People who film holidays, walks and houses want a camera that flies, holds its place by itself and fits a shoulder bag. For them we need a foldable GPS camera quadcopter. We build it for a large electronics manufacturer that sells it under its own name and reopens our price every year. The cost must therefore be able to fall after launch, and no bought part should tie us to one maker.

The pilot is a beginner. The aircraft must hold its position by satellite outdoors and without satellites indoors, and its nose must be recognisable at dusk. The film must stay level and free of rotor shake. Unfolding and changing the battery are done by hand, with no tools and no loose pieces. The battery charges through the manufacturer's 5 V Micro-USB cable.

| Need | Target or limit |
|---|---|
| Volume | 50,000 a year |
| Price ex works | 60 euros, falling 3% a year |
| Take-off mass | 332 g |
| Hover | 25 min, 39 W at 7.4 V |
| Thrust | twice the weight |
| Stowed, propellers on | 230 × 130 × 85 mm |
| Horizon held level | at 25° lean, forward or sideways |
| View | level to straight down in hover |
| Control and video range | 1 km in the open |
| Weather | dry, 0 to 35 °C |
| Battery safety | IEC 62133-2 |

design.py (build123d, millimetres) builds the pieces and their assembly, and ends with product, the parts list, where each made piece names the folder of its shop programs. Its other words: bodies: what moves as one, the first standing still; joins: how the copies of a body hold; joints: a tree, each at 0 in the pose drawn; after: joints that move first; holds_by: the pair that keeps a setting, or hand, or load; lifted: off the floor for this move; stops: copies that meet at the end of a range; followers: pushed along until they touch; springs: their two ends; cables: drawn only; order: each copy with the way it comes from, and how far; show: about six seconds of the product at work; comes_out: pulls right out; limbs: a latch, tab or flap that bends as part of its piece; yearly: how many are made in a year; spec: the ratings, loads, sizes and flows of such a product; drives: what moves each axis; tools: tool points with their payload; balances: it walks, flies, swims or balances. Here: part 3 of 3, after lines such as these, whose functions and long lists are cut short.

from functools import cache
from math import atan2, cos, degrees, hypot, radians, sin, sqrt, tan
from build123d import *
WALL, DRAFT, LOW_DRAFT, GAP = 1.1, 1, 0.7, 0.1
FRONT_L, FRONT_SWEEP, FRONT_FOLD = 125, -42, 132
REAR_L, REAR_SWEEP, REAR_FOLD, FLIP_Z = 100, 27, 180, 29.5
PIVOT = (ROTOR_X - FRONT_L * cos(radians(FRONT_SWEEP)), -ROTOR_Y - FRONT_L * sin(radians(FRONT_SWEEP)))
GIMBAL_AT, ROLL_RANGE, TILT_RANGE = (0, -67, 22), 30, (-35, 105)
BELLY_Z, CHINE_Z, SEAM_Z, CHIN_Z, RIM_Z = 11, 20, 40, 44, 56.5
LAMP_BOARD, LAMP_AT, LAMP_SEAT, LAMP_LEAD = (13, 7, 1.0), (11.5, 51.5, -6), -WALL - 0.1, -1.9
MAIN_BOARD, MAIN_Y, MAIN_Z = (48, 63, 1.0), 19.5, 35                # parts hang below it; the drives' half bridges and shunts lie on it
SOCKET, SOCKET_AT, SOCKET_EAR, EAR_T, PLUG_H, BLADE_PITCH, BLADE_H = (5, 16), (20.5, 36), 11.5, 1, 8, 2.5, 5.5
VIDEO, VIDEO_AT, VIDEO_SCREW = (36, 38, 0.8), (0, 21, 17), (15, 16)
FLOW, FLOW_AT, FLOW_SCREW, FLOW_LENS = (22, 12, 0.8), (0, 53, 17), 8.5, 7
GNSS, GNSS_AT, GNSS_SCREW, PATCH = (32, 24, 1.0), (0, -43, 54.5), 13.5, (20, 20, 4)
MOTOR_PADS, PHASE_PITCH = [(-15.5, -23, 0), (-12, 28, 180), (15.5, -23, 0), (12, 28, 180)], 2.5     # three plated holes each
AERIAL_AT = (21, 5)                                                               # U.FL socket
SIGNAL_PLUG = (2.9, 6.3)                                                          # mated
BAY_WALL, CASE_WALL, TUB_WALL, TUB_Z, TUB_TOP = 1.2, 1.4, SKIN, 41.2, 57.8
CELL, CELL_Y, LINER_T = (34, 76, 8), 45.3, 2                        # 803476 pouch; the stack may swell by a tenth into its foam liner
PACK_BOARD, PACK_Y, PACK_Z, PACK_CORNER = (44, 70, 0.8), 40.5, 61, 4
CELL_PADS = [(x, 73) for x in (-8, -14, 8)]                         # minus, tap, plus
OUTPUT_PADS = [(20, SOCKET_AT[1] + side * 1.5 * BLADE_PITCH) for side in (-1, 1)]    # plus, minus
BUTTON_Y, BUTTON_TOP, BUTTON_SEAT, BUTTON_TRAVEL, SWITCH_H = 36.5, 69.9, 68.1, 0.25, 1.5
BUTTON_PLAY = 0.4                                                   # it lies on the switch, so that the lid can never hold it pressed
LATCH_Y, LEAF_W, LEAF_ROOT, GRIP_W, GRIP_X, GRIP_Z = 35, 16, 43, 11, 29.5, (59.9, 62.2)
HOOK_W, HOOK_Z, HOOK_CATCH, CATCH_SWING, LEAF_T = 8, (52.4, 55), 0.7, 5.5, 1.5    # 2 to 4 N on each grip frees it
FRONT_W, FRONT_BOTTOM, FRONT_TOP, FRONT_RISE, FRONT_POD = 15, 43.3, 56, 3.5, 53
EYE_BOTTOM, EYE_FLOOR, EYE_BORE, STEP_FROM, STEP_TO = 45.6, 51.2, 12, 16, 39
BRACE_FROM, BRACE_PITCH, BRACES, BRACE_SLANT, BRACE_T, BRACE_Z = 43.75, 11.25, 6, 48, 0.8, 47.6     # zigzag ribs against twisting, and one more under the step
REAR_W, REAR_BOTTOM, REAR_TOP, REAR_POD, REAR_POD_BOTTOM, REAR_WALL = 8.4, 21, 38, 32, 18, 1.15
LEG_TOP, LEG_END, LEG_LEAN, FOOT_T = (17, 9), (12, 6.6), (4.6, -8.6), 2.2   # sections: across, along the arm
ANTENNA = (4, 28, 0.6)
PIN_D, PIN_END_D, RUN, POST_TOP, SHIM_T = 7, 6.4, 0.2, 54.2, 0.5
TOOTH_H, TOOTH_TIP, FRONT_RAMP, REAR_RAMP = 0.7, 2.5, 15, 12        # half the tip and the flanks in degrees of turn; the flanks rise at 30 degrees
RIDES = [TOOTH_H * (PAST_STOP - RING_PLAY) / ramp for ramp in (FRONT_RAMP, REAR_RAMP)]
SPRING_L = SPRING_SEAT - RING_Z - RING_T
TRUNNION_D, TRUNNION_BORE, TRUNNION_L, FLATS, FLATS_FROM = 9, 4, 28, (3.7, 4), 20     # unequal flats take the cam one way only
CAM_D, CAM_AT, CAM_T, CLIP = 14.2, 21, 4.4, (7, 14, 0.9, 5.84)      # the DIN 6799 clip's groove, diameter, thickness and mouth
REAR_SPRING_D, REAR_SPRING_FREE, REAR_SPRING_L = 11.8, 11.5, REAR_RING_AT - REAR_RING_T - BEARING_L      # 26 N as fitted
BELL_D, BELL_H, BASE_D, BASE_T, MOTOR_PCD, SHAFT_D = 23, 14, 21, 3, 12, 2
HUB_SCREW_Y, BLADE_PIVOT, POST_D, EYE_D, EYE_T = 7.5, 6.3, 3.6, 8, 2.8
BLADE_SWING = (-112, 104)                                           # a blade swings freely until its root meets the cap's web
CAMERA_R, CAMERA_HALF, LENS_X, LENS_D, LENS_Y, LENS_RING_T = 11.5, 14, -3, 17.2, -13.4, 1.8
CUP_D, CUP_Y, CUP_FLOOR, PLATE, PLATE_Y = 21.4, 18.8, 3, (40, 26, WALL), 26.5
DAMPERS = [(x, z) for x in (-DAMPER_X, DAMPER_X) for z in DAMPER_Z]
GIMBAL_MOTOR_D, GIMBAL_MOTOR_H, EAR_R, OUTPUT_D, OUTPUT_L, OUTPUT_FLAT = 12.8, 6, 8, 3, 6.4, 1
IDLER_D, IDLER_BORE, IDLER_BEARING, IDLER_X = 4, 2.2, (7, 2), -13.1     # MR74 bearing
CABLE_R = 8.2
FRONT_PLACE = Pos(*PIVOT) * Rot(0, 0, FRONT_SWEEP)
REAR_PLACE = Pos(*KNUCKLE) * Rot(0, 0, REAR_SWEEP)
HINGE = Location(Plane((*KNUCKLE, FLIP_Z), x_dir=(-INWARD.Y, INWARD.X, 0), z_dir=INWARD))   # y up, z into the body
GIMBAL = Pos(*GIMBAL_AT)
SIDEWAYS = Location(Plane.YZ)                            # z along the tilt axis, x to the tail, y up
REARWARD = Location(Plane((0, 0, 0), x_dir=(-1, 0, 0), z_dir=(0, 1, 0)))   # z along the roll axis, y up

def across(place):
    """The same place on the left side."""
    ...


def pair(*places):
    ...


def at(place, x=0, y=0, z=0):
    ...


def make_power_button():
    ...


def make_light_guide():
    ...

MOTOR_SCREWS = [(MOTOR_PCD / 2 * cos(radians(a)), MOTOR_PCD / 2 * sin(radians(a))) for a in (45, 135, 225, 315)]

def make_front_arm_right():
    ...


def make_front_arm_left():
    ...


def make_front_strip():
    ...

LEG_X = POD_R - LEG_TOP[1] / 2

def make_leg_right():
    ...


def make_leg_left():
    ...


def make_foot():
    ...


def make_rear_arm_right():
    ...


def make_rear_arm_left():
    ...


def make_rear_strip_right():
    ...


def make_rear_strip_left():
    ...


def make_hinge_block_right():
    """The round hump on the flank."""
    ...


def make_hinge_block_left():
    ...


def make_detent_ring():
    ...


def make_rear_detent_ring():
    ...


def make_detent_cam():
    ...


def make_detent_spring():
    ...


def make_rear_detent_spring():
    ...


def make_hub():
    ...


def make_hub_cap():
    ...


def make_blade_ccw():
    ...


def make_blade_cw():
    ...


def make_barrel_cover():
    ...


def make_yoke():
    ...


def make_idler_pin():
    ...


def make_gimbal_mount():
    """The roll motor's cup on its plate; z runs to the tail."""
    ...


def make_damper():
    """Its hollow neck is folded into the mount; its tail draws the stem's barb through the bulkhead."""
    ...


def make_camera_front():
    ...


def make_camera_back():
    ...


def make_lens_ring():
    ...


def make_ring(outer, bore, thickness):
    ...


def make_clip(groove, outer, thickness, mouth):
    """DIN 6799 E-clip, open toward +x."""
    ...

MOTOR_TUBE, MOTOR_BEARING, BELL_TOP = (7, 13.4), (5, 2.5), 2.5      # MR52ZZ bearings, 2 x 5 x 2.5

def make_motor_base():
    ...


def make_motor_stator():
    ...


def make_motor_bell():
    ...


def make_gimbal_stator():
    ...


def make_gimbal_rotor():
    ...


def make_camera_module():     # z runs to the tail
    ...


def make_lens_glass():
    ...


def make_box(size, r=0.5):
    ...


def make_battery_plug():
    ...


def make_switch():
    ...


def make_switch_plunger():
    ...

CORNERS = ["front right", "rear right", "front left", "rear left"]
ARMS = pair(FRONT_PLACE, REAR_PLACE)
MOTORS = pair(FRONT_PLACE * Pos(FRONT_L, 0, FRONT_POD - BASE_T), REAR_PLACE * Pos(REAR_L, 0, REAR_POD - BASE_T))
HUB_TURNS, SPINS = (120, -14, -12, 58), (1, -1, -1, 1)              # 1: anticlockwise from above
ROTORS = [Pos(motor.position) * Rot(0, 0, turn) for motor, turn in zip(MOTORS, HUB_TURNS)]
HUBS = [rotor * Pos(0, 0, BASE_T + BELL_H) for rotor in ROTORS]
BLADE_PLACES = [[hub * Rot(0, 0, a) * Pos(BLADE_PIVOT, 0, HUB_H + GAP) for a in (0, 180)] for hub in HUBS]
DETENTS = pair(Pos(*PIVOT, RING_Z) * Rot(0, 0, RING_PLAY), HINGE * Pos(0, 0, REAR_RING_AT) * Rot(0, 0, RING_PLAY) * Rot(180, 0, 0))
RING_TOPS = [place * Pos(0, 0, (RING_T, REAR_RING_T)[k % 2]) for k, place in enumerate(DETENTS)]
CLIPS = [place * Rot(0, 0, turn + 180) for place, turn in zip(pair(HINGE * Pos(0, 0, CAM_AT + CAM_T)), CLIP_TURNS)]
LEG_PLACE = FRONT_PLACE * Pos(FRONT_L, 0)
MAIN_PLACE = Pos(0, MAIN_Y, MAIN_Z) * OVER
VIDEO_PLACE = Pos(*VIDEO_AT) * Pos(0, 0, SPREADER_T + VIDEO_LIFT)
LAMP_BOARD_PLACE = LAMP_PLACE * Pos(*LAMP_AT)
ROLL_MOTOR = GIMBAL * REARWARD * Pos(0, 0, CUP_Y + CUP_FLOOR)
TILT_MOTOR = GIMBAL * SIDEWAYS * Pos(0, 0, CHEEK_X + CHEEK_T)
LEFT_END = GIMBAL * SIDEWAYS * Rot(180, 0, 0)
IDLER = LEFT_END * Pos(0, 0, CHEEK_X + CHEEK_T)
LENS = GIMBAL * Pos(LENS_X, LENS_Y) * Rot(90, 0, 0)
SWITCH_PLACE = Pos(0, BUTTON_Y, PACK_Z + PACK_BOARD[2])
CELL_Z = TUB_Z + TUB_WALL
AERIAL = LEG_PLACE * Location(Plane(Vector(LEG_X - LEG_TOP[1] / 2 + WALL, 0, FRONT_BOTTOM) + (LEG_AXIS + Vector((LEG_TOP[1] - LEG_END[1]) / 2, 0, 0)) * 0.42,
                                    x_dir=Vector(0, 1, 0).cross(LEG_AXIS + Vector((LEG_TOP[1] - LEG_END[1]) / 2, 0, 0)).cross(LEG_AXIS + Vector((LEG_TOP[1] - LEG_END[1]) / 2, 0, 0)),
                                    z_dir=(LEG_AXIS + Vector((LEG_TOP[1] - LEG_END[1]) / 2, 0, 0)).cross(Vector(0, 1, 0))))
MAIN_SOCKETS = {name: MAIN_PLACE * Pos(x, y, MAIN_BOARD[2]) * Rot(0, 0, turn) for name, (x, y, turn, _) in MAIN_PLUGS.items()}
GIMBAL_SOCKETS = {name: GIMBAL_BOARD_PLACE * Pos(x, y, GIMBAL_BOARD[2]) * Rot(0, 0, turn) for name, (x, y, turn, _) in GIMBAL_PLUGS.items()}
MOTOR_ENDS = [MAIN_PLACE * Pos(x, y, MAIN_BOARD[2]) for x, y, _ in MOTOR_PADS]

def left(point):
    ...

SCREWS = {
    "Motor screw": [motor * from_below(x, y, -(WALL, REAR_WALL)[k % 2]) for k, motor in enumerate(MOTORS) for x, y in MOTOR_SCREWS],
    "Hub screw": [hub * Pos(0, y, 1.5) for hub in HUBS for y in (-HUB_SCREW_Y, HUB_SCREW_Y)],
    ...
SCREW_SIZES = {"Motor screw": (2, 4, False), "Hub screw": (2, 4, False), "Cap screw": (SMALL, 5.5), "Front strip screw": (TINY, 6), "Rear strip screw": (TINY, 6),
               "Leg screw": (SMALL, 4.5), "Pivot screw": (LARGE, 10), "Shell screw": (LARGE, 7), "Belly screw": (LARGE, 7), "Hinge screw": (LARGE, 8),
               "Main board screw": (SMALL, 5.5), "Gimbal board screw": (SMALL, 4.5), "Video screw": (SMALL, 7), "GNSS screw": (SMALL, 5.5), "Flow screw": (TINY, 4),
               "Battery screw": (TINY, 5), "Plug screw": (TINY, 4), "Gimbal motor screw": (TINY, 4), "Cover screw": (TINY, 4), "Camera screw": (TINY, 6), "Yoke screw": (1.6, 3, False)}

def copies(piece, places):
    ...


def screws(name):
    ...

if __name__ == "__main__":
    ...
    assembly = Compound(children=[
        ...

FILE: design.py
        Pos(*SOCKET_AT, TUB_Z) * make_battery_plug(),  # Battery plug-1
        SWITCH_PLACE * make_switch(),  # Power switch-1
        SWITCH_PLACE * make_switch_plunger(),  # Switch plunger-1
        Pos(0, BUTTON_Y) * make_power_button(),  # Power button-1
        make_light_guide(),  # Light guide-1
        ARMS[0] * make_front_arm_right(),  # Front right arm-1
        ARMS[1] * make_rear_arm_right(),  # Rear right arm-1
        ARMS[2] * make_front_arm_left(),  # Front left arm-1
        ARMS[3] * make_rear_arm_left(),  # Rear left arm-1
        *copies(make_front_strip(), [ARMS[0], ARMS[2] * Rot(0, 0, 180)]),  # Front strip
        ARMS[1] * make_rear_strip_right(),  # Rear right strip-1
        ARMS[3] * make_rear_strip_left(),  # Rear left strip-1
        LEG_PLACE * make_leg_right(),  # Right leg-1
        across(LEG_PLACE) * make_leg_left(),  # Left leg-1
        *copies(make_foot(), [(sole := LEG_PLACE * Pos(LEG_X + LEG_LEAN[0], LEG_LEAN[1])), across(sole) * Rot(0, 0, 180)]),  # Foot
        *copies(make_box(ANTENNA), pair(AERIAL)),  # Leg antenna
        HINGE * make_hinge_block_right(),  # Right hinge block-1
        across(HINGE) * make_hinge_block_left(),  # Left hinge block-1
        *copies(make_detent_ring(), DETENTS[::2]),  # Detent ring
        *copies(make_rear_detent_ring(), [DETENTS[1], DETENTS[3] * Rot(0, 0, 180)]),  # Rear detent ring
        *copies(make_detent_spring(), RING_TOPS[::2]),  # Detent spring
        *copies(make_rear_detent_spring(), RING_TOPS[1::2]),  # Rear detent spring
        *copies(make_ring(FRONT_W, PIN_D + 0.3, SHIM_T), pair(Pos(*PIVOT, EYE_BOTTOM - SHIM_T))),  # Pivot shim
        *copies(make_detent_cam(), pair(HINGE * Pos(0, 0, CAM_AT))),  # Detent cam
        *copies(make_clip(*CLIP), CLIPS),  # Hinge clip
        *copies(make_motor_base(), MOTORS),  # Motor base
        *copies(make_motor_stator(), MOTORS),  # Motor stator
        *copies(make_ring(MOTOR_BEARING[0], SHAFT_D + 0.04, MOTOR_BEARING[1]), [m * Pos(0, 0, z) for m in MOTORS for z in (0, MOTOR_TUBE[1] - MOTOR_BEARING[1])]),  # Motor bearing
        *copies(make_motor_bell(), ROTORS),  # Motor bell
        *copies(make_clip(1.5, 4, 0.4, 1.28), [rotor * Pos(0, 0, -0.47) for rotor in ROTORS]),  # Motor clip
        *copies(make_hub(), HUBS),  # Hub
        *copies(make_hub_cap(), HUBS),  # Hub cap
        *copies(make_blade_ccw(), BLADE_PLACES[0] + BLADE_PLACES[3]),  # Blade A
        *copies(make_blade_cw(), [place * Rot(0, 0, 180) for place in BLADE_PLACES[1] + BLADE_PLACES[2]]),  # Blade B
        GIMBAL * REARWARD * make_gimbal_mount(),  # Gimbal mount-1
        *copies(make_damper(), [GIMBAL * REARWARD * Pos(x, z, PLATE_Y + PLATE[2]) for x, z in DAMPERS]),  # Damper
        ROLL_MOTOR * make_gimbal_stator(),  # Roll stator-1
        ROLL_MOTOR * make_gimbal_rotor(),  # Roll rotor-1
        GIMBAL * make_yoke(),  # Yoke-1
        TILT_MOTOR * make_gimbal_stator(),  # Tilt stator-1
        TILT_MOTOR * make_gimbal_rotor(),  # Tilt rotor-1
        IDLER * make_idler_pin(),  # Idler pin-1
        GIMBAL * SIDEWAYS * Pos(0, 0, IDLER_X) * make_ring(5, IDLER_D, IDLER_BEARING[1]),  # Idler inner ring-1
        GIMBAL * SIDEWAYS * Pos(0, 0, IDLER_X) * make_ring(IDLER_BEARING[0], 5.06, IDLER_BEARING[1]),  # Idler outer ring-1
        *copies(make_barrel_cover(), [GIMBAL * SIDEWAYS, LEFT_END]),  # Barrel cover
        GIMBAL * make_camera_front(),  # Camera front-1
        GIMBAL * make_camera_back(),  # Camera back-1
        GIMBAL * REARWARD * make_camera_module(),  # Camera module-1
        LENS * make_lens_ring(),  # Lens ring-1
        LENS * Pos(0, 0, 0.9) * make_lens_glass(),  # Lens glass-1
        *screws("Motor screw"),  # Motor screw
        *screws("Hub screw"),  # Hub screw
        *screws("Cap screw"),  # Cap screw
        *screws("Front strip screw"),  # Front strip screw
        *screws("Rear strip screw"),  # Rear strip screw
        *screws("Leg screw"),  # Leg screw
        *screws("Pivot screw"),  # Pivot screw
        *screws("Shell screw"),  # Shell screw
        *screws("Belly screw"),  # Belly screw
        *screws("Hinge screw"),  # Hinge screw
        *screws("Main board screw"),  # Main board screw
        *screws("Gimbal board screw"),  # Gimbal board screw
        *screws("Video screw"),  # Video screw
        *screws("GNSS screw"),  # GNSS screw
        *screws("Flow screw"),  # Flow screw
        *screws("Battery screw"),  # Battery screw
        *screws("Plug screw"),  # Plug screw
        *screws("Gimbal motor screw"),  # Gimbal motor screw
        *screws("Cover screw"),  # Cover screw
        *screws("Camera screw"),  # Camera screw
        *screws("Yoke screw"),  # Yoke screw
    ])


# ================================================================ the product
GREY, BLACK, DARK = "#c6c7c9 plastic", "#1b1b1d plastic", "#333335 plastic"
MOTOR, GIMBAL_MOTOR = "brushless outrunner motor 1806, 1700 rpm/V, 7.4 V 30 W", "brushless gimbal motor 1002 with Hall angle sensor, 7.4 V 1 W"
SWITCH, IDLER_NAME = "tact switch 5 x 5 x 1.5, 12 V 50 mA", "ball bearing MR74, 4 x 7 x 2"


def made(folder, material="ABS", finish=GREY, **more):
    return {"folder": folder, "material": material, "finish": finish, **more}


def bought(name, material, finish, grams, **more):
    return {"bought": name, "material": material, "finish": finish, "grams": grams, **more}


def tapped(d, pitch, spots, z0, z1):
    return [{"male": False, "d": d, "pitch": pitch, "from": [x, y, z0], "to": [x, y, z1]} for x, y in spots]


def screw_name(d, length, tapping=True):
    return f"TAPPING {d:g}x{length:g}" if tapping else f"ISO7045 M{d:g}x{length:g}"


def some(name, count, group=0):
    return [f"{name}-{group * count + k + 1}" for k in range(count)]


def every(name):
    return some(name, len(SCREWS[name]))


def arm_name(k):
    return f"{CORNERS[k].capitalize()} arm-1"


def detent_name(k, piece):
    return f"{'Rear detent' if k % 2 else 'Detent'} {piece}-{k // 2 + 1}"


def notched_name(k):
    return f"Detent cam-{k // 2 + 1}" if k % 2 else arm_name(k)


def blade_names(k):
    return some("Blade A" if SPINS[k] > 0 else "Blade B", 2, k // 2)


def stator_parts(k):
    return [f"Motor base-{k + 1}", f"Motor stator-{k + 1}", *some("Motor bearing", 2, k)]


def arm_parts(k):
    side, hand = k // 2, CORNERS[k].split()[1]
    own = ([f"Rear {hand} strip-1", *some("Rear strip screw", 4, side), f"Detent cam-{side + 1}", f"Hinge clip-{side + 1}"] if k % 2 else
           [f"Front strip-{side + 1}", *some("Front strip screw", 3, side), f"{hand.capitalize()} leg-1", *some("Leg screw", 2, side), f"Foot-{side + 1}", f"Leg antenna-{side + 1}"])
    return [arm_name(k), *stator_parts(k), *some("Motor screw", 4, k), *own]


def way(place, z=1):
    return list(Plane(place).z_dir * z)


def put(names, direction=None, travel=40, **more):
    return {"put": names if isinstance(names, list) else [names], **({"from": list(direction), "travel": travel} if direction else {}), **more}


def group(name, *steps):
    return {"group": name, "steps": list(steps)}


UP, DOWN, AHEAD, BEHIND, RIGHT, LEFT = (0, 0, 1), (0, 0, -1), (0, -1, 0), (0, 1, 0), (1, 0, 0), (-1, 0, 0)
HINGES = pair(HINGE)
POLES, PHASES, LINK, SERIAL, SIX = "red black", "red black yellow", "red black white", "red black white green", "red black white green yellow blue"
MAIN_CONNECTORS = [*some("Two-way connector", 2), "Three-way connector-1", "Four-way connector-1", "Five-way connector-1", "Six-way connector-1"]
GIMBAL_CONNECTORS = ["Three-way connector-2", "Four-way connector-2", "Six-way connector-2", "Six-way connector-3"]


def arm_steps(k):
    side, hand = k // 2, CORNERS[k].split()[1]
    steps = [put(arm_name(k)), put([*stator_parts(k), f"Motor bell-{k + 1}", f"Motor clip-{k + 1}"], UP), put(some("Motor screw", 4, k), DOWN)]
    if k % 2:
        inward = way(HINGES[side])
        return [group(CORNERS[k], *steps, put(f"Rear {hand} strip-1", DOWN), put(some("Rear strip screw", 4, side), DOWN),
                      *(put(name, inward) for name in (f"{hand.capitalize()} hinge block-1", detent_name(k, "spring"), detent_name(k, "ring"), notched_name(k))),
                      put(f"Hinge clip-{side + 1}", -Plane(CLIPS[side]).x_dir, 20))]
    return [group(f"{hand} leg", put(f"{hand.capitalize()} leg-1"), put(f"Leg antenna-{side + 1}", Plane(pair(AERIAL)[side]).y_dir * (1 if Plane(pair(AERIAL)[side]).y_dir.Z > 0 else -1)), put(f"Foot-{side + 1}", DOWN, 10)),
            group(CORNERS[k], *steps, put(f"Front strip-{side + 1}", DOWN), put(some("Front strip screw", 3, side), DOWN), put(f"@{hand} leg", DOWN), put(some("Leg screw", 2, side), DOWN, 8))]


def propeller_steps(k):
    return group(f"propeller {k + 1}", put(f"Hub cap-{k + 1}"), put(blade_names(k), DOWN, 15), put(f"Hub-{k + 1}", DOWN, 15), put(some("Cap screw", 2, k), DOWN, 15))


def cable(d, colours, *runs):
    """Cores of diameter d, one for each colour, laid side by side through runs of (body, points)."""
    bodies, points = zip(*((body, Vector(p)) for body, spots in runs for p in spots))
    legs = [(b - a).normalized() for a, b in zip(points, points[1:])]
    headings = [(a + b).normalized() for a, b in zip(legs[:1] + legs, legs + legs[-1:])]
    colours, sideways, cores = colours.split(), Plane(points[0], z_dir=headings[0]).x_dir, []
    spread = d / 2 / sin(radians(180 / len(colours))) if len(colours) > 1 else 0
    for k, colour in enumerate(colours):
        aside, through = sideways.rotate(Axis((0, 0, 0), headings[0]), 360 * k / len(colours)), []
        for body, point, heading in zip(bodies, points, headings):
            aside = (aside - heading * aside.dot(heading)).normalized()
            through.append([body, [round(v, 2) for v in point + aside * spread], [round(v, 3) for v in heading]])
        cores.append({"d": d, "finish": f"{colour} rubber", "through": through})
    return cores


def sided(k, points):
    return [left(Vector(p)) if k > 1 else Vector(p) for p in points]


def into(socket, height):
    return [at(socket, z=height + 2.5), at(socket, z=height)]


def out_of(socket):
    return into(socket, SIGNAL_PLUG[1])[::-1]


def along(place, *points):
    return [at(place, *p) for p in points]


def front_run(side):
    """Along the front arm under its ribs and beside its bosses, and round the post."""
    low, high = BRACE_Z - 1.6, EYE_BOTTOM + 2.5
    return along(FRONT_PLACE, *((x, side * 4.4, low) for x in (FRONT_L - 20, 100, 90, 36, 27 if side > 0 else 21)), *((x, side * y, high) for x, y in ((18.5, 4.4), (12, 4.4), (5, 4.8), (0, 4.95), (-2.5, 4.3), (-4.3, 2.9))))

def motor_lead(k):
    """Three 22 AWG cores, each soldered into its own hole. The front ones lie in a loop for the fold, the rear ones so that the belly can be laid beside the frame."""
    if k % 2:
        arm = [*along(REAR_PLACE, (REAR_L - 8.4, 0, REAR_POD - 1), (REAR_L - 8.6, 0, 27), (REAR_L - 13, 0.6, 25.4), (74, 1.4, 27), (62, 1.6, 28), (52, 1.5, 28.6), (30, 1.5, 29), (21, 1.6, 29), (12, 0.8, 29.3), (5, -1.2, 29.5)),
               *along(HINGE, (-0.6, 0, -1.2), (0, 0, 3), (0, 0, 8), (0, 0, TRUNNION_L - 4), (0, 0, TRUNNION_L))]
        body = [at(HINGE, 0, 0, TRUNNION_L + 4), (7.5, 77.5, 30), (4, 72, 29), (5, 62, 27), (10, 52, 25), (14.5, 40, 24.2), (15, 26, 24), (17.5, 18, 24.6), (22.5, 18, 25.6), (24, 26, 26.5), (21, 38, 27),
                (15, 45.5, 27.3), (12.3, 47.4, 29.6)]
    else:
        arm = [*along(FRONT_PLACE, (FRONT_L - 8.4, 0, FRONT_POD - 1), (FRONT_L - 8.7, 0, 48.4), (FRONT_L - 13, 1.8, 46.6)), *front_run(1), at(FRONT_PLACE, -7, 2.4, 48)]
        body = [(27, -14, 48.4), (22, -8, 49), (15, -6, 49), (10.5, -11, 48), (10.8, -16.5, 45), (11.3, -19.2, 40.5), (12.3, -16.5, 33), (14, -12, 28.2), (15.3, -6.5, 27.2), (15.5, -3.7, 29.6)]
    cores = cable(1.3, PHASES, (f"{CORNERS[k]} arm", sided(k, arm)), ("frame", sided(k, body)))
    for n, core in enumerate(sorted(cores, key=lambda core: -core["through"][-1][1][0])):
        core["through"].append(["frame", [round(v, 2) for v in at(MOTOR_ENDS[k], (n - 1) * PHASE_PITCH)], list(UP)])
    return cores


def antenna_lead(k, ending):
    arm = [*along(LEG_PLACE, (LEG_X - 1.7, -0.4, 39.6), (LEG_X - 1.5, 0, 44), (4.6, 0, 46.5), (0, -0.5, 46.5), (-9, -2.6, 46.5)), *front_run(-1), *along(FRONT_PLACE, (-5.2, -0.9, 48.2), (-7.5, 0.1, 48.2))]
    return cable(0.8, "grey", (f"{CORNERS[k]} arm", sided(k, arm)), ("frame", [*sided(k, [(26, -16, 50), (22, -10.5, 51.5), (16, -8.5, 51.8), (12.8, -13.5, 50.5), (13.5, -19, 47.5), (13, -22, 43), (12.5, -22.5, 37), (10.8, -17, 29.5), (9.9, -7, 27), (9.9, 2, 27)]), *ending]))


def lamp_lead(k, socket):
    points = [at(LAMP_BOARD_PLACE, 0, LAMP_LEAD, 0), at(LAMP_BOARD_PLACE, 0, LAMP_LEAD, -4), (22, -42, 49), (17, -30, 47), (10.5, -24.5, 43), (10, -24, 38), (8.5, -16, 29), (6.2, -7.5, 25)]
    return cable(0.6, POLES, ("frame", [*sided(k, points), *into(socket, SIGNAL_PLUG[1])]))


def gimbal_run(side, z):
    """From inside a barrel cover along the yoke's groove, and through the mount and the bulkhead."""
    yoke = [(side * 19, 7, 3.6 + z), (side * 18.8, 12.5, 3.4 + z), (side * 18.3, 15.2, 1 + z), (side * 16.2, 15.9, z), (side * 11, 15.9, z), (side * (CABLE_R + 0.3), 16.8, z)]
    return [("yoke", along(GIMBAL, *yoke)), ("frame", along(GIMBAL, *((side * CABLE_R, y, z) for y in (CUP_Y + 1.5, PLATE_Y, 34, 37))))]


def camera_lead(z, ending):
    return cable(0.35, SERIAL, ("camera", along(GIMBAL, (5, 2, z), (1, 4.2, z), (-5, 3.6, z), (-8, 2.2, z))),
                 ("yoke", along(GIMBAL, (-11.5, 0.3, z), (-15, 0, z), (-18.4, 0, z), (-20.6, 2.2, 1 + z))), *gimbal_run(-1, z), ("frame", ending))


# Rails: 7.4 V from the two cells, through the battery board's 30 A fuse, power switch and protection, and three blades a pole of plug and socket: 17 A rated, 29 A peak.
# The main board measures it with a shunt, and its processor holds the mean to the rated current. It feeds the four rotor drives (U3 to U6 with Q2 to Q13; 4 A rated and
# 7 A peak a motor, by soldered 22 AWG PTFE leads; the processor sets each drive's direction, ramp and current limit, and reads its speed) and, through a PTC fuse,
# the gimbal board (0.4 A). 5 V 1 A from the main board's step-down converter feeds the video module, the GNSS module and the lamps; 3.3 V 0.2 A feeds processor,
# sensors, receiver and flow camera. The gimbal board has a drive for each gimbal motor and an input for its Hall sensor (six-way leads), and reads the camera's
# inertial sensor; a second lead joins camera and video module. There are no brakes, fans or stop button: the power button opens the battery's switch.
# Each supply has a plug of its own: three ways for the gimbal's 7.4 V and its single-wire serial line, four for 3.3 V and I2C, five for the video module's 5 V.
# Motor leads have bare ends. The gimbal's leads are threaded through the yoke first, and their contacts are then pushed into the plugs by colour.
CABLES = [
    *(motor_lead(k) for k in range(4)),
    antenna_lead(0, [(10, 10, 28.6), (9.5, 24, 29.5), (10, 36, 29.5), (12.5, 40, 29.5), (15.5, 36, 29.5), (14, 24, 28.5), (13.2, 16, 26), (14.6, 12.4, 23.6), at(VIDEO_PLACE, 15, -9, VIDEO[2] + 2)]),
    antenna_lead(2, [(-10.2, 10, 28.6), (-12, 19, 30.5), (-17, 23.5, 31), at(MAIN_PLACE, *AERIAL_AT, MAIN_BOARD[2] + 0.1)]),
    lamp_lead(0, MAIN_SOCKETS["right lamp"]), lamp_lead(2, MAIN_SOCKETS["left lamp"]),
    cable(0.6, SIX, ("frame", [at(Pos(*GNSS_AT), 0, 11.5, -1.6), (1.5, -27, 51.5), (5, -22, 45), (5.5, -21.5, 39), (4, -19, 31), (2, -14, 25.6), *into(MAIN_SOCKETS["gnss"], SIGNAL_PLUG[1])])),
    # The leads from the belly lie in loops, as the right antenna's does, long enough to plug them in while it lies beside the frame.
    cable(0.6, LINK, ("frame", [*out_of(GIMBAL_SOCKETS["main"]), (-1, 1, 28), (-4, 12, 29.5), (-5, 28, 29.5), (-7.5, 37, 29.3), (-11.5, 34, 28.6), (-11, 22, 26), (-12.5, 14.5, 23.6), *into(MAIN_SOCKETS["gimbal"], SIGNAL_PLUG[1])])),
    cable(0.6, SERIAL, ("frame", [at(VIDEO_PLACE, 0, 16, VIDEO[2] + 3), (-0.5, 35.5, 25), (-5, 28, 25.5), (-3, 19, 25), (5, 18, 25), (9, 26, 25), (6, 36, 24.6), *into(MAIN_SOCKETS["video"], SIGNAL_PLUG[1])])),
    cable(0.6, SERIAL, ("frame", [at(Pos(*FLOW_AT), 0, -3.5, FLOW[2] + 2), (0.5, 52, 22.5), (3, 62, 20), (3.5, 74, 17), (-2, 79, 17), (-4.5, 70, 20), (-2.5, 56, 24.5), *into(MAIN_SOCKETS["flow"], SIGNAL_PLUG[1])])),
    cable(0.35, SIX, ("frame", [*along(GIMBAL, (5, 22.4, -1.3), (6.6, 22.5, -1.3), (7.9, 23.4, -1.2), (CABLE_R, 25, -1.2), (CABLE_R, 29, -1.1), (CABLE_R, 34, -0.6), (7.5, 37.2, 1), (5, 39, 5), (1.5, 41, 7)), *into(GIMBAL_SOCKETS["roll"], SIGNAL_PLUG[1])])),
    cable(0.35, SIX, ("yoke", along(GIMBAL, (18, 5, 4.4))), *gimbal_run(1, 0.3), ("frame", [*along(GIMBAL, (8.6, 38.5, 4), (7, 42, 8), (5.5, 47, 7), (7, 46, 4.5)), *into(GIMBAL_SOCKETS["tilt"], SIGNAL_PLUG[1])])),
    camera_lead(0.45, [(-8.5, -22, 24.5), (-6, -15, 27), (-8.5, -9, 27), *into(GIMBAL_SOCKETS["sensor"], SIGNAL_PLUG[1])]),
    camera_lead(-0.45, [(-11, -22, 22.5), (-13.2, -9, 22.5), (-13, -2, 22.5), (-9, 3, 23.5), at(VIDEO_PLACE, -6, -16, VIDEO[2] + 2)]),
    # In the battery: both poles and the middle tap to the board, and the switched poles to the plug
    *(cable(d, colour, ("battery", [(0.77 * x, CELL_Y + CELL[1] / 2 + d / 2, CELL_Z + z), (0.77 * x, 85.3, 58), (0.85 * x, 83.6, 62.2), (x, 79, 63.7), (x, y + 2, 63.3), (x, y, PACK_Z + PACK_BOARD[2] + 0.4)]))
      for (x, y), z, d, colour in zip(CELL_PADS, (4, 8, 11), (2, 0.8, 2), ("black", "white", "red"))),
    *(cable(2, colour, ("battery", [(x, y, PACK_Z), (x, y, 55), (SOCKET_AT[0], y, TUB_Z + PLUG_H)])) for (x, y), colour in zip(OUTPUT_PADS, POLES.split())),
]

FOLDS = [f"{corner} fold" for corner in CORNERS]
# To stow a propeller its hub is set across the arm and both blades are laid along it, toward the hinge.
ARM_HEADINGS = (FRONT_SWEEP, REAR_SWEEP, 180 - FRONT_SWEEP, 180 - REAR_SWEEP)
STOW_TURNS = [(SPINS[k] * (ARM_HEADINGS[k] + 90 - HUB_TURNS[k])) % 360 for k in range(4)]
STOWED = [{f"{corner} rotor": STOW_TURNS[k], f"{corner} blade 1": 90, f"{corner} blade 2": -90} for k, corner in enumerate(CORNERS)]
SPIN = 1080

product = {
    "name": "Folding GPS camera quadcopter",
    "yearly": 50000,
    "pieces": {
        "Middle frame": made("middle_frame"), "Upper shell": made("upper_shell"), "Nose cover": made("nose_cover"), "Lower shell": made("lower_shell"),
        "Right lamp window": made("lamp_window_right", "PC", "#35383c plastic"), "Left lamp window": made("lamp_window_left", "PC", "#35383c plastic"),   # smoked
        "Battery top": made("battery_top", "PC-ABS V0"), "Battery tub": made("battery_tub", "PC-ABS V0"),
        "Power button": made("power_button"), "Light guide": made("light_guide", "PC", "#35383c plastic"),
        **{f"{c.capitalize()} arm": made("{}_arm_{}".format(*c.split())) for c in CORNERS},
        "Front strip": made("front_strip"), "Rear right strip": made("rear_strip_right"), "Rear left strip": made("rear_strip_left"),
        "Right leg": made("leg_right"), "Left leg": made("leg_left"), "Foot": made("foot", "rubber EPDM", "black rubber"),
        "Right hinge block": made("hinge_block_right"), "Left hinge block": made("hinge_block_left"),
        "Detent ring": made("detent_ring", "acetal (POM)", "white plastic"), "Detent spring": made("detent_spring", "stainless spring steel 301", "stainless steel"),
        "Rear detent ring": made("rear_detent_ring", "acetal (POM)", "white plastic"), "Rear detent spring": made("rear_detent_spring", "stainless spring steel 301", "stainless steel"),
        "Detent cam": made("detent_cam", "PA6", BLACK),
        "Hub": made("hub", "PA6-GF30", BLACK), "Hub cap": made("hub_cap", "PA6-GF30", DARK),
        "Blade A": made("blade_ccw", "PA6-GF30", DARK), "Blade B": made("blade_cw", "PA6-GF30", DARK),
        "Gimbal mount": made("gimbal_mount", finish=BLACK), "Yoke": made("yoke", "PA6-GF30", BLACK), "Barrel cover": made("barrel_cover", finish=BLACK),
        "Idler pin": made("idler_pin", "zinc", "zinc"), "Damper": made("damper", "silicone", "black rubber"),
        "Camera front": made("camera_front", finish=BLACK), "Camera back": made("camera_back", finish=BLACK), "Lens ring": made("lens_ring", finish=BLACK),
        "Heat spreader": made("heat_spreader", "aluminium 5052-H32", "aluminium"),
        **{name: made(name.lower().replace(" ", "_"), "FR4", "green plastic") for name in ("Main board", "Gimbal board", "Battery board", "Lamp board")},
        "Motor base": bought(MOTOR, "aluminium 6061-T6", "black paint", 2.4, threads=tapped(2, 0.4, MOTOR_SCREWS, 0, BASE_T)),
        "Motor stator": bought(MOTOR, "copper", "copper", 6.2),
        "Motor bearing": bought(MOTOR, "bearing steel 100Cr6", "steel", 0.2),
        "Motor bell": bought(MOTOR, "steel", "stainless steel", 7, threads=tapped(2, 0.4, [(0, -HUB_SCREW_Y), (0, HUB_SCREW_Y)], BASE_T + BELL_H, BASE_T + BELL_H - BELL_TOP)),
        "Motor clip": bought(MOTOR, "spring steel", "blackened steel", 0.03),
        **{f"{axis} stator": bought(GIMBAL_MOTOR, "copper", "copper", 2.2) for axis in ("Roll", "Tilt")},
        **{f"{axis} rotor": bought(GIMBAL_MOTOR, "steel", "blackened steel", 2.3, threads=tapped(1.6, 0.35, [(0, 0)], -OUTPUT_L, 3 - OUTPUT_L)) for axis in ("Roll", "Tilt")},
        "Idler inner ring": bought(IDLER_NAME, "bearing steel 100Cr6", "steel", 0.1), "Idler outer ring": bought(IDLER_NAME, "bearing steel 100Cr6", "steel", 0.2),
        "Camera module": bought("camera module with 70 degree M7 lens and inertial sensor, 3.3 V 0.4 W", "FR4", "black plastic", 3),
        "Lens glass": bought("coated dome cover glass 14 mm, even 0.6 wall", "glass", "#1d3440 glass", 0.3),
        "GNSS module": bought("GNSS module with 20 mm ceramic patch and compass, 5 V 0.2 W", "ceramic", "#c9a77c plastic", 8.5),
        "Video module": bought("5 GHz Wi-Fi video module with thermal pad, 5 V 2 W", "FR4", "#1c3f7a plastic", 5.5),
        "Flow camera": bought("optical flow camera module, 3.3 V 0.1 W", "FR4", "black plastic", 1.2),
        "Leg antenna": bought("printed dipole antenna 2.4 and 5 GHz, 28 x 4, self-adhesive, with U.FL lead", "FR4", "black plastic", 0.4),
        "Pouch cell": bought("lithium polymer pouch cell 803476, 3.7 V 2200 mAh 15C", "aluminium", "aluminium", 41),
        "Cell liner": bought("self-adhesive insulating foam pad 34 x 76 x 2", "foam", "black rubber", 0.3),
        "Battery socket": bought("blade battery socket with ears, 6 ways at 2.5 mm, 10 A a blade", "PBT-GF30", "black plastic", 1.2),
        "Battery plug": bought("blade battery plug with ears, 6 ways at 2.5 mm, 10 A a blade", "PBT-GF30", "black plastic", 1.2),
        "Power switch": bought(SWITCH, "PBT-GF30", "steel", 0.08), "Switch plunger": bought(SWITCH, "brass C260", "brass", 0.02),
        **{f"{word}-way connector": bought(f"JST SH header with plug, {ways} ways", "PA6", "white plastic", 0.04 * ways) for word, ways in (("Two", 2), ("Three", 3), ("Four", 4), ("Five", 5), ("Six", 6))},
        "Pivot shim": bought("PTFE shim washer 7.3 x 15 x 0.5", "PTFE", "white plastic", 0.15),
        "Hinge clip": {"bought": f"DIN6799 {CLIP[0]}"},
        "Belly pad": {"bought": "FOOT 8x2", "finish": "black rubber"},
        # The machine screws of motors, hubs and yoke come with a nylon locking patch on the thread
        **{name: {"bought": screw_name(*size), "finish": "blackened steel"} for name, size in SCREW_SIZES.items()},
    },
    "bodies": {
        "frame": ["Middle frame-1"],
        **{f"{corner} arm": arm_parts(k) for k, corner in enumerate(CORNERS)},
        **{f"{corner} detent ring": [detent_name(k, "ring")] for k, corner in enumerate(CORNERS)},
        **{f"{corner} hub": [f"Motor bell-{k + 1}", f"Motor clip-{k + 1}", f"Hub-{k + 1}", f"Hub cap-{k + 1}", *some("Hub screw", 2, k), *some("Cap screw", 2, k)] for k, corner in enumerate(CORNERS)},
        **{f"{corner} blade {n + 1}": [name] for k, corner in enumerate(CORNERS) for n, name in enumerate(blade_names(k))},
        "yoke": ["Yoke-1", "Roll rotor-1", "Yoke screw-1", "Tilt stator-1", "Idler pin-1", "Idler inner ring-1", *some("Barrel cover", 2), *every("Cover screw"), *every("Gimbal motor screw")[2:]],
        "camera": ["Camera front-1", "Camera back-1", "Camera module-1", "Lens ring-1", "Lens glass-1", "Tilt rotor-1", "Idler outer ring-1", *every("Camera screw")],
        "battery": ["Battery tub-1", "Battery top-1", *some("Pouch cell", 2), "Cell liner-1", "Battery board-1", "Battery plug-1", "Power switch-1", "Light guide-1", *every("Battery screw"), *every("Plug screw")],
        "button": ["Power button-1"],
        "plunger": ["Switch plunger-1"],
    },
    "joins": [
        ["Right lamp window-1", "Upper shell-1", "glue"], ["Left lamp window-1", "Upper shell-1", "glue"], ["Nose cover-1", "Upper shell-1", "glue"],
        *([name, "Middle frame-1", "glue"] for name in some("Lamp board", 2)), *([name, "Lower shell-1", "glue"] for name in some("Belly pad", 2)),
        *([name, "Main board-1", "solder"] for name in [*MAIN_CONNECTORS, "Battery socket-1"]),
        *([name, "Gimbal board-1", "solder"] for name in GIMBAL_CONNECTORS),
        ["Pouch cell-1", "Battery tub-1", "glue"], ["Pouch cell-2", "Pouch cell-1", "glue"], ["Cell liner-1", "Pouch cell-2", "glue"],
        ["Light guide-1", "Battery top-1", "glue"], ["Power switch-1", "Battery board-1", "solder"],
        ["Foot-1", "Right leg-1", "glue"], ["Foot-2", "Left leg-1", "glue"], ["Leg antenna-1", "Right leg-1", "glue"], ["Leg antenna-2", "Left leg-1", "glue"],
        *([name, other, "snap"] for name in some("Damper", 4) for other in ("Gimbal mount-1", "Lower shell-1")),
        ["Tilt rotor-1", "Camera front-1", "glue"],      # takes up the play of the flatted shaft
        ["Lens ring-1", "Camera front-1", "glue"], ["Lens glass-1", "Lens ring-1", "glue"],
    ],
    "joints": [
        *({"name": FOLDS[k], "type": "hinge", "on": "frame", "moves": f"{CORNERS[k]} arm", "at": list(DETENTS[k].position), "axis": [0, 0, 1 - k], "range": [0, FRONT_FOLD],
           "holds_by": [detent_name(k, "ring"), notched_name(k)], "after": {**STOWED[k], **STOWED[k + 1], FOLDS[k + 1]: REAR_FOLD}, "lifted": True} for k in (0, 2)),
        *({"name": FOLDS[k], "type": "hinge", "on": "frame", "moves": f"{CORNERS[k]} arm", "at": list(HINGES[k // 2].position), "axis": way(HINGES[k // 2], 2 - k), "range": [0, REAR_FOLD],
           "holds_by": [detent_name(k, "ring"), notched_name(k)], "after": STOWED[k], "lifted": True} for k in (1, 3)),
        *({"name": f"{corner} detent", "type": "slide", "on": "frame", "moves": f"{corner} detent ring", "at": list(DETENTS[k].position),
           "axis": way(DETENTS[k]), "range": [-RIDES[k % 2], TOOTH_H + GAP - RIDES[k % 2]]} for k, corner in enumerate(CORNERS)),
        *({"name": f"{corner} rotor", "type": "hinge", "on": f"{corner} arm", "moves": f"{corner} hub", "at": list(HUBS[k].position), "axis": [0, 0, SPINS[k]]} for k, corner in enumerate(CORNERS)),
        *({"name": f"{corner} blade {n + 1}", "type": "hinge", "on": f"{corner} hub", "moves": f"{corner} blade {n + 1}", "at": list(place.position), "axis": [0, 0, 1],
           "range": sorted(SPINS[k] * a for a in BLADE_SWING), "holds_by": "load"}      # free on its post: centrifugal force swings it out and holds it there
          for k, corner in enumerate(CORNERS) for n, place in enumerate(BLADE_PLACES[k])),
        {"name": "gimbal roll", "type": "hinge", "on": "frame", "moves": "yoke", "at": list(ROLL_MOTOR.position), "axis": [0, 1, 0], "range": [-ROLL_RANGE, ROLL_RANGE]},
        {"name": "gimbal tilt", "type": "hinge", "on": "yoke", "moves": "camera", "at": list(GIMBAL_AT), "axis": [1, 0, 0], "range": list(TILT_RANGE)},
        {"name": "battery lift", "type": "slide", "on": "frame", "moves": "battery", "at": [0, CELL_Y, RIM_Z], "axis": [0, 0, 1], "range": [0, 25], "comes_out": True,
         "holds_by": "hand", "after": {"right catch": CATCH_SWING, "left catch": CATCH_SWING}},      # a hand lifts it; seated, its two catches hold it
        {"name": "power button", "type": "slide", "on": "battery", "moves": "button", "at": list(SWITCH_PLACE.position), "axis": [0, 0, -1], "range": [-BUTTON_PLAY, BUTTON_TRAVEL], "holds_by": "hand"},
        {"name": "switch", "type": "slide", "on": "battery", "moves": "plunger", "at": list(SWITCH_PLACE.position), "axis": [0, 0, -1], "range": [0, BUTTON_TRAVEL]},
    ],
    "limbs": [{"name": f"{hand} catch", "of": "Battery tub-1", "box": [[min(side * 24, side * 31), LATCH_Y - LEAF_W / 2 - 0.3, LEAF_ROOT], [max(side * 24, side * 31), LATCH_Y + LEAF_W / 2 + 0.3, 64]],
               "at": [side * 26, LATCH_Y, LEAF_ROOT], "axis": [0, -side, 0], "range": [0, CATCH_SWING]} for hand, side in (("right", 1), ("left", -1))],
    "stops": [
        *({"joint": FOLDS[k], "at": angle, "between": [arm_name(k), "Middle frame-1"]} for k in (0, 2) for angle in (0, FRONT_FOLD)),
        *({"joint": FOLDS[k], "at": angle, "between": [arm_name(k), f"{CORNERS[k].split()[1].capitalize()} hinge block-1"]} for k in (1, 3) for angle in (0, REAR_FOLD)),
        *({"joint": "gimbal roll", "at": angle, "between": ["Yoke-1", "Gimbal mount-1"]} for angle in (-ROLL_RANGE, ROLL_RANGE)),
        *({"joint": "gimbal tilt", "at": angle, "between": ["Camera back-1", "Yoke-1"]} for angle in TILT_RANGE),
        {"joint": "battery lift", "at": 0, "between": ["Battery top-1", "Middle frame-1"]},
        {"joint": "power button", "at": -BUTTON_PLAY, "between": ["Power button-1", "Battery top-1"]},
        {"joint": "switch", "at": BUTTON_TRAVEL, "between": ["Switch plunger-1", "Power switch-1"]},
    ],
    "followers": [{"joint": "switch", "between": ["Switch plunger-1", "Power button-1"], "toward": -1}] +      # pushed up by the switch's own dome
                 [{"joint": f"{corner} detent", "between": [detent_name(k, "ring"), notched_name(k)], "toward": -1} for k, corner in enumerate(CORNERS)],
    "springs": [{"copy": detent_name(k, "spring"), "from": [f"{corner} detent ring", list(at(RING_TOPS[k]))], "to": ["frame", list(at(RING_TOPS[k], z=(SPRING_L, REAR_SPRING_L)[k % 2]))]}
                for k, corner in enumerate(CORNERS)],
    "drives": [
        # 5.6 mN m an ampere: rated at 4 A and 8,000 rpm, peak at 7 A; 10,000 rpm on a full battery. The supply bears all four peaks together.
        *({"joint": f"{corner} rotor", "by": [f"Motor stator-{k + 1}", f"Motor bell-{k + 1}"], "rated": 0.022, "peak": 0.04, "speed": 60000, "brake": False} for k, corner in enumerate(CORNERS)),
        *({"joint": f"gimbal {axis.lower()}", "by": [f"{axis} stator-1", f"{axis} rotor-1"], "rated": 0.0012, "peak": 0.0025, "speed": 120, "brake": False} for axis in ("Roll", "Tilt")),
    ],
    "tools": [{"on": "Lens ring-1", "at": list(at(LENS, z=LENS_RING_T)), "payload_kg": 0}],
    "balances": True,
    "cables": [core for lead in CABLES for core in lead],
    "order": [
        *(step for k in range(4) for step in arm_steps(k)),
        *(propeller_steps(k) for k in range(4)),
        group("camera", put("Camera front-1"), put("Lens ring-1", AHEAD), put("Lens glass-1", AHEAD), put("Camera module-1", BEHIND), put(["Idler outer ring-1", "Idler inner ring-1"], BEHIND),
              put("Camera back-1", BEHIND), put(every("Camera screw"), BEHIND)),
        group("gimbal", put("Gimbal mount-1"), put(["Roll stator-1", "Roll rotor-1"], BEHIND), put(some("Gimbal motor screw", 2), BEHIND), put("Yoke-1", AHEAD), put("Yoke screw-1", AHEAD),
              put("@camera", AHEAD), put("Idler pin-1", LEFT), put(some("Gimbal motor screw", 2, 2), LEFT), put(["Tilt stator-1", "Tilt rotor-1"], RIGHT), put(some("Gimbal motor screw", 2, 1), RIGHT),
              put("Barrel cover-1", RIGHT), put("Cover screw-1", RIGHT), put("Barrel cover-2", LEFT), put("Cover screw-2", LEFT), put(some("Damper", 4), BEHIND, 15)),
        group("main board", put("Main board-1"), put(MAIN_CONNECTORS, DOWN), put("Battery socket-1", UP)),
        group("gimbal board", put("Gimbal board-1"), put(GIMBAL_CONNECTORS, UP)),
        group("belly", put("Lower shell-1"), put(some("Belly pad", 2), DOWN), put("Flow camera-1", UP), put(every("Flow screw"), UP), put("Heat spreader-1", UP), put("Video module-1", UP),
              put(every("Video screw"), UP), put("@gimbal", AHEAD), put("@gimbal board", UP), put(every("Gimbal board screw"), UP), put("@rear right", UP, 50), put("@rear left", UP, 50), put(every("Hinge screw"), UP)),
        group("upper shell", put("Upper shell-1"), put("Right lamp window-1", path=[[0, 3, 0], [0, 0, -25]]), put("Left lamp window-1", path=[[0, 3, 0], [0, 0, -25]]), put("Nose cover-1", UP)),
        group("battery board", put("Battery board-1"), put(["Power switch-1", "Switch plunger-1"], UP)),
        # The board is wired in the open tub, which is then turned over into the top.
        group("battery tub", put("Battery tub-1"), put("Battery plug-1", UP), put(every("Plug screw"), UP), put("Pouch cell-1", UP), put("Pouch cell-2", UP), put("Cell liner-1", UP), put("@battery board", UP)),
        group("battery", put("Battery top-1"), put("Light guide-1", DOWN), put("Power button-1", DOWN), put("@battery tub", DOWN), put(every("Battery screw"), DOWN)),
        put("Middle frame-1"), put(some("Lamp board", 2), UP), put("GNSS module-1", UP), put(every("GNSS screw"), UP), put(some("Pivot shim", 2), UP),
        put("@front right", UP, 70), put("@front left", UP, 70), put(some("Detent ring", 2), UP), put(some("Detent spring", 2), UP),
        put("@upper shell", UP), put(every("Pivot screw"), DOWN), put(every("Shell screw"), DOWN), put("@main board", DOWN), put(every("Main board screw"), DOWN),
        put("@belly", DOWN, 60), put(every("Belly screw"), DOWN),
        *(put(f"@propeller {k + 1}", UP) for k in range(4)), put(every("Hub screw"), UP),
        put("@battery", UP),
    ],
    "show": [
        {"move": {"power button": BUTTON_TRAVEL}, "seconds": 0.2}, {"move": {"power button": 0}, "light": True, "seconds": 0.2},
        {"move": {**{f"{c} rotor": SPIN for c in CORNERS}, "gimbal tilt": 85, "gimbal roll": 15}, "seconds": 1.2, "steady": True},
        {"move": {**{f"{c} rotor": 2 * SPIN for c in CORNERS}, "gimbal tilt": -25, "gimbal roll": -20}, "seconds": 1.2, "steady": True},
        {"move": {**{f"{c} rotor": 2.5 * SPIN + 180 + STOW_TURNS[k] for k, c in enumerate(CORNERS)}, "gimbal tilt": 0, "gimbal roll": 0}, "seconds": 1.2},
        {"move": {name: angle for stowed in STOWED for name, angle in stowed.items() if "blade" in name}, "seconds": 0.6},
        {"move": {FOLDS[1]: REAR_FOLD, FOLDS[3]: REAR_FOLD}, "seconds": 1.1},
        {"move": {FOLDS[0]: FRONT_FOLD, FOLDS[2]: FRONT_FOLD}, "seconds": 1.1},
    ],
    "spec": {"grams": 332, "volts": 7.4, "watts": 39, "run_hours": 0.42,
             # each rotor lifts twice its share of the weight
             "loads": [{"on": f"Hub-{k + 1}", "newtons": 1.9, "way": [0, 0, 1], "at": list(hub.position)} for k, hub in enumerate(HUBS)]},
}
